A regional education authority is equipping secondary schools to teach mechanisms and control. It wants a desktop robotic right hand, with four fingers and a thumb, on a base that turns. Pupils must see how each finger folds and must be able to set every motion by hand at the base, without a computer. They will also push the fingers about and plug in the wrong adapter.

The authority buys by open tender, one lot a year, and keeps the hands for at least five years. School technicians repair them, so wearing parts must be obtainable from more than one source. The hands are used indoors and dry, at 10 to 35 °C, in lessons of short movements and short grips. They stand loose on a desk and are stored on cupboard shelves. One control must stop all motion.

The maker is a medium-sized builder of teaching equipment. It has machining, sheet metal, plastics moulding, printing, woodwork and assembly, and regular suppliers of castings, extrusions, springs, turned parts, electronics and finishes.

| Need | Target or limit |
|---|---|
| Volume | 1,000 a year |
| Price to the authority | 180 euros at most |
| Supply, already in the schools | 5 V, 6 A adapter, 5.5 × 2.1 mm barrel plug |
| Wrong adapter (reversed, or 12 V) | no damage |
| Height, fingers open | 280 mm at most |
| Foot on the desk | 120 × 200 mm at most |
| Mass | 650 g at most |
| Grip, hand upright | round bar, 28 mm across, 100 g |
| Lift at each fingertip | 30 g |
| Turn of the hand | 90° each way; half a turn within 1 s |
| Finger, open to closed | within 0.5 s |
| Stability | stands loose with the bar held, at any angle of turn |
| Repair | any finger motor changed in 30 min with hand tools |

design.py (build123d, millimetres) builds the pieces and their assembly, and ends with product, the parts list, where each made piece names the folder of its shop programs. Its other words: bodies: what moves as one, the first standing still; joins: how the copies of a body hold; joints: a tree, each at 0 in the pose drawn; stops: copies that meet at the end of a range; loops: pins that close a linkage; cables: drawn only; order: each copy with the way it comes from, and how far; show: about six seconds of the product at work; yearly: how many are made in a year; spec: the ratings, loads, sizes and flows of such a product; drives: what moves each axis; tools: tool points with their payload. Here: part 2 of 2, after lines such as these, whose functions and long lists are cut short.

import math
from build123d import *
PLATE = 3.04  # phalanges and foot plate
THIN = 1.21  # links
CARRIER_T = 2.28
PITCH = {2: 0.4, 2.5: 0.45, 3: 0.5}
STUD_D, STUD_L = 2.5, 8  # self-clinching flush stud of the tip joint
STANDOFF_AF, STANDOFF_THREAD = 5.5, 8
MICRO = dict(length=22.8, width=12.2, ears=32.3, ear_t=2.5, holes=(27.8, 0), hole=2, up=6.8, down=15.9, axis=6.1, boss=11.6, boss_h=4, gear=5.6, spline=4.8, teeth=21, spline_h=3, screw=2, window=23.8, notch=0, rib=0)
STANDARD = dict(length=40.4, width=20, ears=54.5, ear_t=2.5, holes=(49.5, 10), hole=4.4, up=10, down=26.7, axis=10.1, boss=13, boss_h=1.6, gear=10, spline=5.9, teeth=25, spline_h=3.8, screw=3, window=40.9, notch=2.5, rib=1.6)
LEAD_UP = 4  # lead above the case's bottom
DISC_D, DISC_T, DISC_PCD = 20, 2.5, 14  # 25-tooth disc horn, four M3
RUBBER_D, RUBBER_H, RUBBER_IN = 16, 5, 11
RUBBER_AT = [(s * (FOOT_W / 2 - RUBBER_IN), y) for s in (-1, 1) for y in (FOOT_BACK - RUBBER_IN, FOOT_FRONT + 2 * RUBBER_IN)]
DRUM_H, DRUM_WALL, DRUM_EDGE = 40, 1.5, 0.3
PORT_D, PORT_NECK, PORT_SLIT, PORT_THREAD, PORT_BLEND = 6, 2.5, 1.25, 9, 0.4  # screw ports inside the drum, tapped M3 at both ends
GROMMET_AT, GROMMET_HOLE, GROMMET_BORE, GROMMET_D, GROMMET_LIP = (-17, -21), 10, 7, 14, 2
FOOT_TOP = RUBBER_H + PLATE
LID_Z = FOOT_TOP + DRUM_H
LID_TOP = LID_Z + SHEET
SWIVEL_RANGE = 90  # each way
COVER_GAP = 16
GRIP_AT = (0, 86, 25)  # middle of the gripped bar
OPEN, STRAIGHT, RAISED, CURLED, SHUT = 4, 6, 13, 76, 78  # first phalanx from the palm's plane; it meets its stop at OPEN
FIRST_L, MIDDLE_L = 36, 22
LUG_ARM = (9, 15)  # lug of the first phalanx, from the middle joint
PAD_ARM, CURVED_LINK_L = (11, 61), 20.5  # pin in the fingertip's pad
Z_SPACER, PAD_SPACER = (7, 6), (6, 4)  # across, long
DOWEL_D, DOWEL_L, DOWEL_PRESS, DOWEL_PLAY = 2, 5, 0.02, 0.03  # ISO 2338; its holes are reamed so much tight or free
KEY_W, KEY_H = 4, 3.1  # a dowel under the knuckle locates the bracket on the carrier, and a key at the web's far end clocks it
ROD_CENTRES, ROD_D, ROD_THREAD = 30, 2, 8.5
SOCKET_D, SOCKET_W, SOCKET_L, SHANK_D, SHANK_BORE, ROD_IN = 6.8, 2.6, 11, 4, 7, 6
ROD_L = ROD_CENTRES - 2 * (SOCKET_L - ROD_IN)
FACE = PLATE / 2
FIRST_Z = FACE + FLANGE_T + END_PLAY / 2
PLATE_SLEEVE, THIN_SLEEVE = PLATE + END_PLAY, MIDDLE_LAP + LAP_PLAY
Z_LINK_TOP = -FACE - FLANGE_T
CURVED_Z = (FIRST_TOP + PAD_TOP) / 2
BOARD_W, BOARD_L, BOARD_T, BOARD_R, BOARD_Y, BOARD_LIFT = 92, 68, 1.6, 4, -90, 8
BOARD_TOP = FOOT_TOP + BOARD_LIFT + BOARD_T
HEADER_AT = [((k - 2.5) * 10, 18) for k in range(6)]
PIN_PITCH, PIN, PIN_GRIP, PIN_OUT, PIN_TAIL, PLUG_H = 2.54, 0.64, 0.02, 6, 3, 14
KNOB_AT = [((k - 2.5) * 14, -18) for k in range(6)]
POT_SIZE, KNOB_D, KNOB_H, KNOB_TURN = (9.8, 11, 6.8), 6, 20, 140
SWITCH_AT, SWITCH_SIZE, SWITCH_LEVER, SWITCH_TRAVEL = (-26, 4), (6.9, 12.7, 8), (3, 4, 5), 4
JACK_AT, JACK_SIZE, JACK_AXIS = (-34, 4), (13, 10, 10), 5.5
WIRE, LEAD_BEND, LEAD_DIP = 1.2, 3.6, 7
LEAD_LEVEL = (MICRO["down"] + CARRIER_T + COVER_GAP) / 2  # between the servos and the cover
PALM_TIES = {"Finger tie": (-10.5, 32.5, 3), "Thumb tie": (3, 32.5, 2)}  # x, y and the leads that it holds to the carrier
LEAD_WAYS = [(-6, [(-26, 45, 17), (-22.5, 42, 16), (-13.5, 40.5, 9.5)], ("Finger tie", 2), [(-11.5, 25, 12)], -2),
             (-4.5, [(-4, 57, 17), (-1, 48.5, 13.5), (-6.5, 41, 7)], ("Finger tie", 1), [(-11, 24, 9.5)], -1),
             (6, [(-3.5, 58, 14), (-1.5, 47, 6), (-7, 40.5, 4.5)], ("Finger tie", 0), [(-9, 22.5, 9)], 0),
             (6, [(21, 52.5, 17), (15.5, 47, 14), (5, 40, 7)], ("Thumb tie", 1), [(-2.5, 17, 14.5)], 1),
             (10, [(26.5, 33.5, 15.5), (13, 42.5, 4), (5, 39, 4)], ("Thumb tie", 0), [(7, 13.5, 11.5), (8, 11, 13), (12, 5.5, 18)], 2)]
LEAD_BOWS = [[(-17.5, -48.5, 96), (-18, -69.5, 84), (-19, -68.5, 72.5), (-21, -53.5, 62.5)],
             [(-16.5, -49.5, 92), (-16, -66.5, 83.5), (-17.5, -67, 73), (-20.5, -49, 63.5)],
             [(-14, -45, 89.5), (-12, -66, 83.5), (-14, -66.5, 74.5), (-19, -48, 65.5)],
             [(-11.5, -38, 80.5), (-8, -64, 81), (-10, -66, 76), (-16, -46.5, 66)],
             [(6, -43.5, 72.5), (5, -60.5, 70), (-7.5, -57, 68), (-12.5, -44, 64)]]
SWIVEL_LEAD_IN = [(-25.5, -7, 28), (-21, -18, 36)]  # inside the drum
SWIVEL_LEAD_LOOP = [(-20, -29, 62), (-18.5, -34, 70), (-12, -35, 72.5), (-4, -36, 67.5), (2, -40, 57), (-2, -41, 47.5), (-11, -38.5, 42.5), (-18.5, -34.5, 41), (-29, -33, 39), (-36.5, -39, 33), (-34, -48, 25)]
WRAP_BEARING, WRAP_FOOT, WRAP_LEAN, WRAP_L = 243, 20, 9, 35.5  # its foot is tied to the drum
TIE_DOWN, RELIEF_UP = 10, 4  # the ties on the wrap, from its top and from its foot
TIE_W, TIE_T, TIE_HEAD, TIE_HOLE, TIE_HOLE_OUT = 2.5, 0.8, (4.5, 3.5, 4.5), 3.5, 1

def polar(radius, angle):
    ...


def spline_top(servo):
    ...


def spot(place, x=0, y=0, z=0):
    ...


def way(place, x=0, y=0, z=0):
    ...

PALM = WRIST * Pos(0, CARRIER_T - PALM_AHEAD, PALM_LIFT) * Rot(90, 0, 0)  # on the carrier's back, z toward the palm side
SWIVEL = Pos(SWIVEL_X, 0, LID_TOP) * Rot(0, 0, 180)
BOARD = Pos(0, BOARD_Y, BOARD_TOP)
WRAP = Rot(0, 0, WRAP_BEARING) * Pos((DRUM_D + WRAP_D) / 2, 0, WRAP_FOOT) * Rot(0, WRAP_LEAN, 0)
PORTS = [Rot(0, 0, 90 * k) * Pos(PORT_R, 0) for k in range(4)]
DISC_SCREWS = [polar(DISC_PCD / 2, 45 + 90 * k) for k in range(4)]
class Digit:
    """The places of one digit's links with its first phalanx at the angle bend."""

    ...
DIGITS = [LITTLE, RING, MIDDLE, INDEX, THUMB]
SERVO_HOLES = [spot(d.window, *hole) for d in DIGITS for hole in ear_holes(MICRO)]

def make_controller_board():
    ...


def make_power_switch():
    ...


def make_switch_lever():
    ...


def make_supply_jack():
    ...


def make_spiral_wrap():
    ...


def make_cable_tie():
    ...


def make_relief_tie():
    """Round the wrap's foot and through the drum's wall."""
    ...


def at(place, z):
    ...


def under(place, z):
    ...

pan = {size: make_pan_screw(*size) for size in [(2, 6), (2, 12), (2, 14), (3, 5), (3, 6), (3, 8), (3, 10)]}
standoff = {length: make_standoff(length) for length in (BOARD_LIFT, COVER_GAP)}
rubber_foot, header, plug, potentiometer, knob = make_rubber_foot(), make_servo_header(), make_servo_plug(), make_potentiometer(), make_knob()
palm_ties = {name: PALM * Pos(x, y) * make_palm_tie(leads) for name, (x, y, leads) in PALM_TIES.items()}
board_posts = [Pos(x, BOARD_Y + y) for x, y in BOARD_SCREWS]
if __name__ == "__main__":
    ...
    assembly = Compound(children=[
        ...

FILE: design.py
        *[Pos(x, y, RUBBER_H) * rubber_foot for x, y in RUBBER_AT],  # Rubber foot

        *[at(p, FOOT_TOP) * standoff[BOARD_LIFT] for p in board_posts],  # Board standoff
        *[under(p, RUBBER_H) * pan[3, 6] for p in board_posts],  # Screw M3x6
        *[at(p, BOARD_TOP) * pan[3, 5] for p in board_posts],  # Screw M3x5
        at(BOARD, -BOARD_T) * make_controller_board(),  # Controller board-1
        *[BOARD * Pos(*p) * header for p in HEADER_AT],  # Servo header
        *[BOARD * Pos(*p, PIN_PITCH) * plug for p in HEADER_AT],  # Servo plug
        *[BOARD * Pos(*p) * potentiometer for p in KNOB_AT],  # Potentiometer
        *[BOARD * Pos(*p) * knob for p in KNOB_AT],  # Knob
        BOARD * Pos(*SWITCH_AT) * make_power_switch(),  # Power switch-1
        BOARD * Pos(*SWITCH_AT) * Pos(0, SWITCH_TRAVEL / 2, SWITCH_SIZE[2] - 1) * make_switch_lever(),  # Switch lever-1
        BOARD * Pos(*JACK_AT) * make_supply_jack(),  # Supply jack-1
        WRAP * make_spiral_wrap(),  # Spiral wrap-1
        at(WRAP, WRAP_L - TIE_DOWN) * Rot(0, 0, 160) * make_cable_tie(),  # Cable tie-1
        at(WRAP, RELIEF_UP) * make_relief_tie(),  # Relief tie-1
        palm_ties["Finger tie"],  # Finger tie-1
        palm_ties["Thumb tie"],  # Thumb tie-1
    ])


# Pieces
ALUMINIUM, HARD_ALUMINIUM, BRASS = "aluminium 5052-H32", "aluminium 6061-T6", "brass C360"
BLACK_METAL, BLACK_ACRYLIC = "#17181a anodised", "#0b0b0d plastic"
MICRO_NAME = "hobby servo micro 9 g, plastic gears 265:1, stall-protected, 0.15 N m, 5 V 0.7 A, 300 mm lead"
STANDARD_NAME = "hobby servo standard 55 g, metal gears, two ball bearings, 0.8 N m, 5 V 1.7 A"
BALL_LINK_NAME = "ball link M2, nylon rod end with 4.8 brass ball"
POT_NAME = "PCB potentiometer 9 mm, 10k linear, knurled shaft"
SWITCH_NAME = "slide switch SPDT, 12.7 x 6.9, 4 mm travel, 28 V 6 A"
PATCH = "with nylon locking patch"  # DIN 267-28, on the screws in the tapped carrier and phalanges, the clinch nuts and the disc horn


def thread(d, start, end, male=False):
    return {"male": male, "d": d, "pitch": PITCH[d], "from": list(start), "to": list(end)}


def tapped(d, point, depth):
    return thread(d, (point.X, point.Y, depth), (point.X, point.Y, 0))


def made(name, material, finish, **more):
    return {name: {"folder": name.lower().replace(" ", "_"), "material": material, "finish": finish, **more}}


def bought(name, material, finish, grams, **more):
    return {"bought": name, "material": material, "finish": finish, "grams": grams, **more}


def bought_standoff(length, grams):
    depth = min(STANDOFF_THREAD, length / 2)
    return bought(f"hexagon standoff M3 x {length}, female-female, 5.5 across flats, brass", "brass", "brass", grams,
                  threads=[thread(3, (0, 0, 0), (0, 0, depth)), thread(3, (0, 0, length), (0, 0, length - depth))])


def bought_spacer(across, length, grams):
    return bought(f"aluminium round spacer M2.5 x {length}, plain, outside {across}", "aluminium", BLACK_METAL, grams)


def output_thread(servo):
    return [thread(servo["screw"], (0, 0, spline_top(servo)), (0, 0, spline_top(servo) - 6))]


TIP_THREADS = [tapped(2.5, polar(*PAD_ARM), PLATE)]
pieces = {
    **made("Carrier", HARD_ALUMINIUM, BLACK_METAL, threads=[tapped(2, p, CARRIER_T) for p in SERVO_HOLES]),
    **made("Palm cover", "acrylic", BLACK_ACRYLIC),
    **made("Wrist bracket", ALUMINIUM, "aluminium"),
    **made("Knuckle bracket", ALUMINIUM, BLACK_METAL),
    **made("First phalanx", HARD_ALUMINIUM, "#55585c anodised", threads=[tapped(2.5, Vector(FIRST_L, 0) + polar(*LUG_ARM), PLATE)]),
    **made("Middle phalanx", HARD_ALUMINIUM, "aluminium"),
    **made("Fingertip", HARD_ALUMINIUM, "aluminium", threads=TIP_THREADS),
    **made("Short fingertip", HARD_ALUMINIUM, "aluminium", threads=TIP_THREADS),
    **made("Z link", ALUMINIUM, "aluminium"),
    **made("Curved link", ALUMINIUM, BLACK_METAL),
    **made("Phalanx bush", BRASS, "brass"),
    **made("Link bush", BRASS, "brass"),
    **made("Pushrod", "stainless steel 304", "stainless steel", threads=[thread(2, (0, 0, 0), (0, 0, ROD_THREAD), True), thread(2, (0, 0, ROD_L), (0, 0, ROD_L - ROD_THREAD), True)]),
    **made("Lid", ALUMINIUM, BLACK_METAL),
    **made("Drum", "aluminium 6063-T6", BLACK_METAL, threads=[thread(3, spot(p, z=a), spot(p, z=b)) for p in PORTS for a, b in ((0, PORT_THREAD), (DRUM_H, DRUM_H - PORT_THREAD))]),
    **made("Foot plate", ALUMINIUM, BLACK_METAL),
    **made("Controller board", "FR4", "black plastic"),
    "Micro servo": bought(MICRO_NAME, "ABS", "#14246e plastic", 8.3),
    "Micro servo output": bought(MICRO_NAME, "acetal (POM)", "white plastic", 0.3, threads=output_thread(MICRO)),
    "Servo horn": bought("single-arm horn, 21-tooth spline, hole at 7.5", "PA6", "white plastic", 0.2),
    "Swivel servo": bought(STANDARD_NAME, "PA6-GF30", "black plastic", 53.8),
    "Swivel servo output": bought(STANDARD_NAME, "brass", "brass", 1.2, threads=output_thread(STANDARD)),
    "Disc horn": bought("disc horn 20, 25-tooth spline, 4 x M3 on 14", "aluminium", BLACK_METAL, 2, threads=[thread(3, p, (p.X, p.Y, -DISC_T)) for p in DISC_SCREWS]),
    "Link ball": bought(BALL_LINK_NAME, "brass", "brass", 0.4),
    "Link socket": bought(BALL_LINK_NAME, "PA6", "black plastic", 0.15, threads=[thread(2, (0, 0, SOCKET_L), (0, 0, SOCKET_L - SHANK_BORE))]),
    "Cover standoff": bought_standoff(COVER_GAP, 2.8),
    "Board standoff": bought_standoff(BOARD_LIFT, 1.4),
    "Link spacer": bought_spacer(*Z_SPACER, 0.53),
    "Pad spacer": bought_spacer(*PAD_SPACER, 0.24),
    "Dowel pin": {"bought": f"ISO2338 {DOWEL_D}x{DOWEL_L}", "finish": "blackened steel"},
    **{f"Screw {size}": {"bought": f"ISO7045 {size}"} for size in ("M2x12", "M3x5", "M3x6")},
    "Screw M2x6": {"bought": f"ISO7045 M2x6 {PATCH}"},
    "Screw M2x14": {"bought": "ISO7045 M2x14", "finish": "blackened steel"},
    **{f"Black screw {size}": {"bought": f"ISO7045 {size}", "finish": "blackened steel"} for size in ("M3x8", "M3x10")},
    **{f"Screw {size}": {"bought": f"ISO7380 {size}", "finish": "zinc steel"} for size in ("M2.5x12", "M2.5x14")},
    "Screw M2.5x6": {"bought": f"ISO7380 M2.5x6 {PATCH}", "finish": "zinc steel"},
    **{f"Screw {size}": {"bought": f"ISO7380 {size} {PATCH}", "finish": "blackened steel"} for size in ("M2.5x5", "M2.5x10")},
    "Screw M3x8": {"bought": "ISO7380 M3x8", "finish": "blackened steel"},
    # The pushrod swings over this screw's low head
    "Horn screw M2x6": bought("button head socket screw M2x6, head 3.5 x 1.3", "steel", "blackened steel", 0.2, threads=[thread(2, (0, 0, 0), (0, 0, -6), True)]),
    "Horn screw M3x5": {"bought": f"ISO7380 M3x5 {PATCH}", "finish": "blackened steel"},
    "Sunk screw M2.5x10": {"bought": "ISO10642 M2.5x10", "finish": "zinc steel"},
    "Jam nut M2": {"bought": "ISO4035 M2"},
    "Clinch nut M2.5": {"bought": "CLINCH M2.5"},
    "Clinch stud M2.5x8": {"bought": f"STUD M{STUD_D}x{STUD_L}"},
    # The pivot screws also reach through the tallest nylon-insert nuts of their sizes: M2 2.8 high, M2.5 3.5 high
    **{f"Locknut {size}": {"bought": f"ISO10511 {size}"} for size in ("M2", "M2.5", "M3")},
    "Black locknut M2.5": {"bought": "ISO10511 M2.5", "finish": "blackened steel"},
    "Washer": {"bought": "ISO7089 M2.5"},
    "Washer M3": {"bought": "ISO7089 M3", "finish": "blackened steel"},
    "Rubber foot": {"bought": "FOOT 16x5"},
    "Grommet": bought("rubber grommet for a 10 mm hole, 10 x 7, 1.5 mm panel", "rubber", "black rubber", 0.7, flexible=True),
    "Servo header": bought("pin header 1x3, 2.54 mm pitch, straight, 3 A", "PA6-GF30", "black plastic", 0.2),
    "Servo plug": bought("three-way lead plug, 2.54 mm pitch, 3 A", "PA6", "black plastic", 0.4),
    "Potentiometer": bought(POT_NAME, "zinc steel", "zinc steel", 1.6),
    "Knob": bought(POT_NAME, "acetal (POM)", "black plastic", 0.5),
    "Power switch": bought(SWITCH_NAME, "zinc steel", "zinc steel", 1.5),
    "Switch lever": bought(SWITCH_NAME, "acetal (POM)", "black plastic", 0.1),
    "Supply jack": bought("DC barrel socket 5.5 x 2.1, for boards, 24 V 8 A", "PBT-GF30", "black plastic", 2),
    "Spiral wrap": bought("spiral cable wrap 8 mm", "HDPE", "black plastic", 0.5, flexible=True),
    **{name: bought("cable tie 2.5 x 100, nylon, 80 N", "PA6", "black plastic", 0.2, flexible=True) for name in ("Cable tie", "Relief tie", *PALM_TIES)},
}


def copies(name, first, last):
    return [f"{name}-{k}" for k in range(first, last + 1)]


def put(names, direction, travel=25):
    return {"put": names, "from": list(direction), "travel": travel}


def hinge(name, on, moves, place, span, **more):
    return {"name": name, "type": "hinge", "on": on, "moves": moves, "at": place.position, "axis": way(place, z=1), "range": sorted(span), **more}


ABOVE, BELOW, FRONT, BEHIND = (0, 0, 1), (0, 0, -1), (0, -1, 0), (0, 1, 0)
TIPS = ["Short fingertip-1", "Fingertip-1", "Fingertip-2", "Fingertip-3", "Short fingertip-2"]
bodies = {
    "base": ["Foot plate-1"],
    "palm": ["Carrier-1", "Palm cover-1", "Wrist bracket-1", "Disc horn-1", "Swivel servo output-1", *copies("Cover standoff", 1, 3),
             "Finger tie-1", "Thumb tie-1", *copies("Black screw M3x8", 1, 3), *copies("Black screw M3x10", 1, 2), *copies("Screw M3x6", 1, 4), *copies("Locknut M3", 1, 2), *copies("Horn screw M3x5", 1, 4)],
}
joints = [hinge("swivel", "base", "palm", at(SWIVEL, STANDARD["up"]), (-SWIVEL_RANGE, SWIVEL_RANGE))]
drives = [{"joint": "swivel", "by": ["Swivel servo-1", "Swivel servo output-1"], "rated": 0.27, "peak": 0.8, "speed": 300}]
loops, stops, digit_joins, digit_groups, digit_fitting = [], [], [], [], []

for k, d in enumerate(DIGITS):
    def own(name, *rows):
        """This digit's copies of a piece, by the rows of five in which they were placed."""
        return [f"{name}-{len(DIGITS) * row + k + 1}" for row in rows or (0,)]

    first, middle, tip, z_body, curved, crank, rod = (f"{d.name} {part}" for part in ("first phalanx", "middle phalanx", "tip", "Z link", "curved link", "crank", "pushrod"))
    bodies["palm"] += (own("Knuckle bracket") + own("Dowel pin", 1) + own("Clinch nut M2.5", 0, 1) + own("Screw M2.5x6") + own("Screw M2.5x5", 1) + own("Micro servo") + own("Screw M2x6", 0, 1)
                       + own("Phalanx bush") + own("Washer", 0, 2) + own("Screw M2.5x10") + own("Black locknut M2.5")
                       + own("Link spacer") + own("Link bush") + own("Screw M2.5x14") + own("Locknut M2.5", 1))
    bodies[first] = own("First phalanx") + own("Dowel pin") + own("Link bush", 3) + own("Screw M2.5x5") + own("Link ball", 1) + own("Screw M2x14") + own("Locknut M2", 1)
    bodies[middle] = own("Middle phalanx") + own("Phalanx bush", 1) + own("Washer", 1) + own("Screw M2.5x12") + own("Locknut M2.5", 0, 2) + own("Link bush", 1) + own("Sunk screw M2.5x10")
    bodies[tip] = [TIPS[k]] + own("Link bush", 2, 4) + own("Clinch stud M2.5x8") + own("Black locknut M2.5", 1) + own("Pad spacer") + own("Screw M2.5x10", 1)
    bodies[z_body], bodies[curved] = own("Z link"), own("Curved link")
    bodies[crank] = own("Micro servo output") + own("Servo horn") + own("Horn screw M2x6") + own("Link ball") + own("Screw M2x12") + own("Locknut M2")
    bodies[rod] = own("Pushrod") + own("Link socket", 0, 1) + own("Jam nut M2", 0, 1)

    joints += [hinge(f"{d.name} {name}", on, moves, place, d.travel(name)) for name, on, moves, place in (
        ("servo", "palm", crank, at(d.servo, MICRO["up"] + MICRO["boss_h"])),
        ("knuckle", "palm", first, at(d.first, FIRST_Z + FACE)),
        ("middle joint", first, middle, at(d.middle, FIRST_Z + FACE)),
        ("tip joint", middle, tip, at(d.tip, FACE - THIN / 2)),
        ("Z link pin", "palm", z_body, at(d.z_link, Z_LINK_TOP - THIN_SLEEVE / 2)),
        ("curved link pin", first, curved, at(d.curved_link, CURVED_Z + THIN_SLEEVE / 2)))]
    joints += [{"name": f"{d.name} ball link", "type": "ball", "on": crank, "moves": rod, "at": d.lower_ball.position, "axis": way(d.lower_ball, z=1),
                "range": {"tilt": [-15, 15], "lean": [-15, 15], "turn": [-130, 130]}}]  # by itself it turns all round and tilts 18 degrees
    loops += [{"between": [z_body, middle], "at": spot(d.tail, z=Z_LINK_TOP - THIN_SLEEVE / 2), "axis": way(d.root, z=1)},
              {"between": [curved, tip], "at": spot(d.pad, z=CURVED_Z + THIN_SLEEVE / 2), "axis": way(d.root, z=1)},
              {"between": [rod, first], "type": "ball", "at": d.upper_ball.position, "axis": way(d.root, z=1)}]
    stops += [{"joint": f"{d.name} knuckle", "at": d.travel("knuckle")[0], "between": own("Dowel pin") + own("Knuckle bracket")}]
    digit_joins += [[*own("Dowel pin"), *own("First phalanx"), "press"], [*own("Dowel pin", 1), "Carrier-1", "press"], [*own("Clinch stud M2.5x8"), TIPS[k], "press"],
                    *[[nut, *own("Knuckle bracket"), "press"] for nut in own("Clinch nut M2.5", 0, 1)]]
    drives += [{"joint": f"{d.name} servo", "by": own("Micro servo") + own("Micro servo output"), "rated": 0.05, "peak": 0.15, "speed": 500}]

    right, left, out = way(d.root, z=1), way(d.root, z=-1), way(d.root, x=1)
    digit_groups += [
        {"group": f"{d.name} rod", "steps": [
            {"put": own("Pushrod")},
            put(own("Jam nut M2"), way(d.rod, z=-1)), put(own("Jam nut M2", 1), way(d.rod, z=1)),
            put(own("Link socket") + own("Link ball"), way(d.rod, z=-1)),
            put(own("Link socket", 1) + own("Link ball", 1), way(d.rod, z=1)),
            put(own("Servo horn"), FRONT), put(own("Screw M2x12"), FRONT), put(own("Locknut M2"), BEHIND)]},
        {"group": f"{d.name} end", "steps": [
            {"put": [TIPS[k]]},
            put(own("Clinch stud M2.5x8"), left), put(own("Middle phalanx"), right), put(own("Link bush", 2), right), put(own("Black locknut M2.5", 1), right),
            put(own("Sunk screw M2.5x10"), right), put(own("Link bush", 1), left)]},
        {"group": f"{d.name} phalanges", "steps": [
            {"put": own("First phalanx")},
            put(own("Dowel pin"), left), put(own("Phalanx bush", 1), left),
            put([f"@{d.name} end"], left), put(own("Screw M2.5x12"), left), put(own("Washer", 1), right), put(own("Locknut M2.5"), right),
            put(own("Pad spacer"), right), put(own("Curved link"), right), put(own("Link bush", 3, 4), right), put(own("Screw M2.5x5") + own("Screw M2.5x10", 1), right)]},
        {"group": d.name, "steps": [
            {"put": own("Knuckle bracket")},
            put(own("Clinch nut M2.5", 0, 1), BEHIND),
            put(own("Washer", 2), left), put(own("Screw M2.5x14"), left), put(own("Link spacer"), right), put(own("Link bush"), right), put(own("Z link"), right), put(own("Locknut M2.5", 1), right),
            put(own("Screw M2.5x10"), left), put(own("Phalanx bush"), right), put([f"@{d.name} phalanges"], right),
            put(own("Washer"), right), put(own("Black locknut M2.5"), right), put(own("Locknut M2.5", 2), left),
            put([f"@{d.name} rod"], BEHIND), put(own("Screw M2x14"), right), put(own("Locknut M2", 1), left)]}]
    # The digit slides in along the carrier's back; then its bracket drops onto dowel and slot, and its horn onto the spline
    digit_fitting += [
        {"put": [f"@{d.name}"], "path": [Vector(BEHIND) * (DOWEL_L - CARRIER_T + KEY_H + 0.3), out * 110]},
        put(own("Screw M2.5x6") + own("Screw M2.5x5", 1), FRONT, 9), put(own("Horn screw M2x6"), BEHIND)]

joints += [hinge(f"knob {k + 1}", "base", f"knob {k + 1}", BOARD * Pos(*p, POT_SIZE[2]), (-KNOB_TURN, KNOB_TURN), holds_by=[f"Potentiometer-{k + 1}", f"Knob-{k + 1}"]) for k, p in enumerate(KNOB_AT)]
joints += [{"name": "power", "type": "slide", "on": "base", "moves": "switch lever", "at": spot(BOARD, *SWITCH_AT, SWITCH_SIZE[2]), "axis": FRONT, "range": [0, SWITCH_TRAVEL],
            "holds_by": ["Power switch-1", "Switch lever-1"]}]
bodies |= {f"knob {k}": [f"Knob-{k}"] for k in range(1, 7)} | {"switch lever": ["Switch lever-1"]}

ON_BOARD = [*copies("Servo header", 1, 6), *copies("Potentiometer", 1, 6), "Power switch-1", "Supply jack-1"]
joins = [
    *digit_joins,
    *[[name, "Foot plate-1", "glue"] for name in copies("Rubber foot", 1, 4)],
    *[[name, "Controller board-1", "solder"] for name in ON_BOARD],
    *[[f"Servo plug-{k}", f"Servo header-{k}", "press"] for k in range(1, 7)],  # sprung contacts that pull off by hand
    ["Cable tie-1", "Spiral wrap-1", "tie"], ["Relief tie-1", "Spiral wrap-1", "tie"], ["Relief tie-1", "Drum-1", "tie"],
    *[[f"{name}-1", "Carrier-1", "tie"] for name in PALM_TIES],
]

order = [
    *digit_groups,
    {"group": "hand", "steps": [
        {"put": ["Carrier-1"]},
        put(copies("Dowel pin", 6, 10), BEHIND), put(copies("Black screw M3x8", 1, 3), BEHIND), put(copies("Cover standoff", 1, 3), FRONT),
        *[put([f"Micro servo-{k}", f"Micro servo output-{k}"], BEHIND) for k in range(1, 6)],
        put(copies("Screw M2x6", 1, 10), BEHIND),
        *digit_fitting]},
    {"group": "lid", "steps": [
        {"put": ["Lid-1"]},
        put(["Grommet-1"], ABOVE), put(["Swivel servo-1", "Swivel servo output-1"], ABOVE, 40),
        put(copies("Washer M3", 1, 4), ABOVE), put(copies("Black screw M3x10", 3, 6), ABOVE), put(copies("Locknut M3", 3, 6), BELOW, 35)]},
    {"group": "controller", "steps": [
        {"put": ["Controller board-1"]},
        put([*copies("Servo header", 1, 6), "Supply jack-1"], ABOVE), put(["Power switch-1", "Switch lever-1"], ABOVE),
        *[put([f"Potentiometer-{k}", f"Knob-{k}"], ABOVE) for k in range(1, 7)]]},
    {"put": ["Foot plate-1"]},
    put(["Drum-1", *copies("Board standoff", 1, 4)], ABOVE), put(copies("Black screw M3x10", 7, 10) + copies("Screw M3x6", 5, 8), BELOW),
    put(copies("Rubber foot", 1, 4), BELOW),
    put(["@lid"], ABOVE, 40), put(copies("Screw M3x8", 1, 4), ABOVE),
    put(["@controller"], ABOVE), put(copies("Screw M3x5", 1, 4), ABOVE),
    put(["Disc horn-1"], ABOVE), put(["Screw M3x6-4"], ABOVE), put(["Wrist bracket-1"], ABOVE), put(copies("Horn screw M3x5", 1, 4), ABOVE),
    put(["@hand"], ABOVE, 40), put(copies("Black screw M3x10", 1, 2), FRONT), put(copies("Locknut M3", 1, 2), BEHIND),
    # The leads are laid and tied before the cover goes on
    *[{"put": [f"{name}-1"], "in_place": "tied"} for name in PALM_TIES],
    put(["Palm cover-1"], (-1, 0, 0), 100), put(copies("Screw M3x6", 1, 3), FRONT),
    put(copies("Servo plug", 1, 6), ABOVE),
    # The relief tie is threaded through the drum before the lid goes on, and closed last
    {"put": ["Spiral wrap-1"], "in_place": "wound"}, {"put": ["Cable tie-1"], "in_place": "tied"}, {"put": ["Relief tie-1"], "in_place": "tied"},
]

# Supply rails, drivers and leads
# - 5 V, 6 A from a plug-in adapter at the supply jack. The power switch is the stop: it cuts every drive.
# - A 6 A resettable fuse guards jack, switch and rail from a stronger adapter; two MOSFETs then shut out a reversed one, or one above 6 V.
# - Servo rail, 5 V, 5.2 A at most with all six stalled. Logic rail, 3.3 V, 0.1 A, from the board's low-dropout regulator.
# - The middle pin of each header has its own resettable fuse, which holds 0.75 A and trips at 1.5 A: on a chafed lead, or when the swivel stays blocked.
# - Each servo holds its own motor, bridge driver and feedback potentiometer. Its lead has three wires of 0.14 mm2: brown ground, red 5 V, orange pulse.
# - Header 1: swivel, 0.3 A running and 1.7 A at the start, through the lid's grommet.
# - Headers 2 to 6: thumb to little finger, 0.7 A each, through a tie on the carrier, a service loop, and the spiral wrap that is tied to the drum.
# - Knobs 1 to 6 set them, on the microcontroller's six analogue inputs. There is no brake, fan or touch sensor.
# - The firmware, which holds the ends of each range, is loaded through the programming header and is no part of this design.
WIRE_COLOURS = {-1: "#d2691e plastic", 0: "#ff5a1e plastic", 1: "#ff9c32 plastic"}


def flowing(stations):
    """Stations (body, point, direction); where no direction is given the lead runs on smoothly."""
    points = [Vector(s[1]) for s in stations]
    chords = [(b - a).normalized() for a, b in zip(points, points[1:])]
    return [(s[0], points[k], (Vector(s[2]) if len(s) > 2 else chords[k - 1] + chords[k]).normalized()) for k, s in enumerate(stations)]


def servo_lead(start, across, run, header):
    """Three wires side by side: out of the servo's case, along the run, and down into the plug."""
    rise = spot(BOARD, header[0], header[1] + 2 * LEAD_BEND, PIN_PITCH + PLUG_H)
    end = [("base", rise, ABOVE), ("base", rise + Vector(0, -LEAD_BEND, LEAD_BEND), FRONT), ("base", rise + Vector(0, -2 * LEAD_BEND, 0), BELOW)]
    stations = flowing(start + run + end)
    side, last, sides = Vector(1, 0, 0), Vector(ABOVE), []
    for _, _, direction in reversed(stations[len(start):-len(end)]):
        side, last = side - (last + direction) * (side.dot(direction) / (1 + last.dot(direction))), direction
        if abs(direction.X) < 0.1:  # flat in the ties and in the wrap
            side = Vector(math.copysign(1, side.X), 0, 0)
        sides.insert(0, side * WIRE)
    sides = [across * math.copysign(WIRE, across.dot(side))] * len(start) + sides + [Vector(PIN_PITCH, 0, 0)] * len(end)
    return [{"d": WIRE, "finish": colour, "through": [[body, point + step * k, direction] for (body, point, direction), step in zip(stations, sides)]}
            for k, colour in WIRE_COLOURS.items()]


def digit_lead(k):
    aside, covered, (tie, tie_layer), leaving, wrap_layer = LEAD_WAYS[k]
    case, end, level = PALM * DIGITS[k].window, MICRO["axis"], MICRO["down"] - LEAD_UP
    step = Vector(0, aside, LEAD_LEVEL - level)
    start = [("palm", spot(case, end - 1, 0, level), way(case, x=1)), ("palm", spot(case, end, 0, level), way(case, x=1)),
             ("palm", spot(case, end + step.length / 2, aside / 2, level + step.Z / 2), way(case, *step)), ("palm", spot(case, end, aside, LEAD_LEVEL), way(case, x=-1))]
    (tie_x, tie_y, _), layer, header = PALM_TIES[tie], Vector(BEHIND) * wrap_layer * WIRE, HEADER_AT[len(DIGITS) - k]
    dip = WRAP.position + Vector(0, -LEAD_DIP, -LEAD_DIP - layer.Y)
    run = [*[("palm", spot(PALM, *point)) for point in covered],
           *[("palm", spot(PALM, tie_x, tie_y + s * TIE_W / 2, CARRIER_T + (tie_layer + 0.5) * WIRE), BELOW) for s in (1, -1)],
           *[("palm", spot(PALM, *point)) for point in leaving], *[("base", point) for point in LEAD_BOWS[k]],
           *[("base", spot(WRAP, z=z) + layer, way(WRAP, z=-1)) for z in (WRAP_L, 0)],
           ("base", dip, FRONT), ("base", spot(BOARD, (header[0] + dip.X) / 2, BOARD_L / 2 + 2 - layer.Y, LEAD_BEND + WIRE - layer.Y))]
    return servo_lead(start, way(case, y=1), run, header)


cables = [wire for k in range(len(DIGITS)) for wire in digit_lead(k)]
cables += servo_lead([("base", spot(SWIVEL, STANDARD["axis"] + x, 0, LEAD_UP - STANDARD["down"]), way(SWIVEL, x=1)) for x in (-1, 0)], way(SWIVEL, y=1),
                     [*[("base", point) for point in SWIVEL_LEAD_IN], *[("base", (*GROMMET_AT, z), ABOVE) for z in (LID_Z - GROMMET_LIP, LID_TOP + GROMMET_LIP)],
                      *[("base", point) for point in SWIVEL_LEAD_LOOP]], HEADER_AT[0])


def gesture(bends, swivel, seconds):
    """The bend of each digit's first phalanx, little finger first."""
    moves = {f"{d.name} servo": round(Digit(*d.sizes, bend).angles["servo"] - d.angles["servo"], 2) for d, bend in zip(DIGITS, bends)}
    return {"move": {**moves, "swivel": swivel}, "seconds": seconds}


FLAT, GRIP, FIST = [STRAIGHT] * 5, [42, 50, 55, 46, 58], [72, 72, 72, 72, 58]
POINT, V_SIGN = [CURLED, CURLED, CURLED, STRAIGHT, CURLED], [d.angles["knuckle"] for d in DIGITS]
product = {
    "name": "Desktop robotic hand on a swivel base",
    "yearly": 1000,
    "pieces": pieces,
    "bodies": bodies,
    "joins": joins,
    "joints": joints,
    "loops": loops,
    "stops": stops,
    "drives": drives,
    # A 100 g bar, 28 across, lies on the cover's top edge, where the four fingers shut it in against the knuckles with 0.2 N each and need no friction.
    # Each fingertip lifts 30 g.
    "tools": [{"on": "Palm cover-1", "at": spot(PALM, *GRIP_AT), "payload_kg": 0.1},
              *[{"on": tip, "at": spot(d.tip, d.tip_length), "payload_kg": 0.03} for tip, d in zip(TIPS, DIGITS)]],
    "cables": cables,
    "order": order,
    "show": [gesture(FLAT, 0, 0.8), gesture(FLAT, -55, 0.8), gesture(FLAT, 55, 1.2), gesture(GRIP, 55, 1), gesture(GRIP, -30, 1),
             gesture(FIST, -30, 0.6), gesture(POINT, -30, 0.7), gesture(V_SIGN, 0, 0.8)],
    "spec": {"grams": 600, "volts": 5},
}
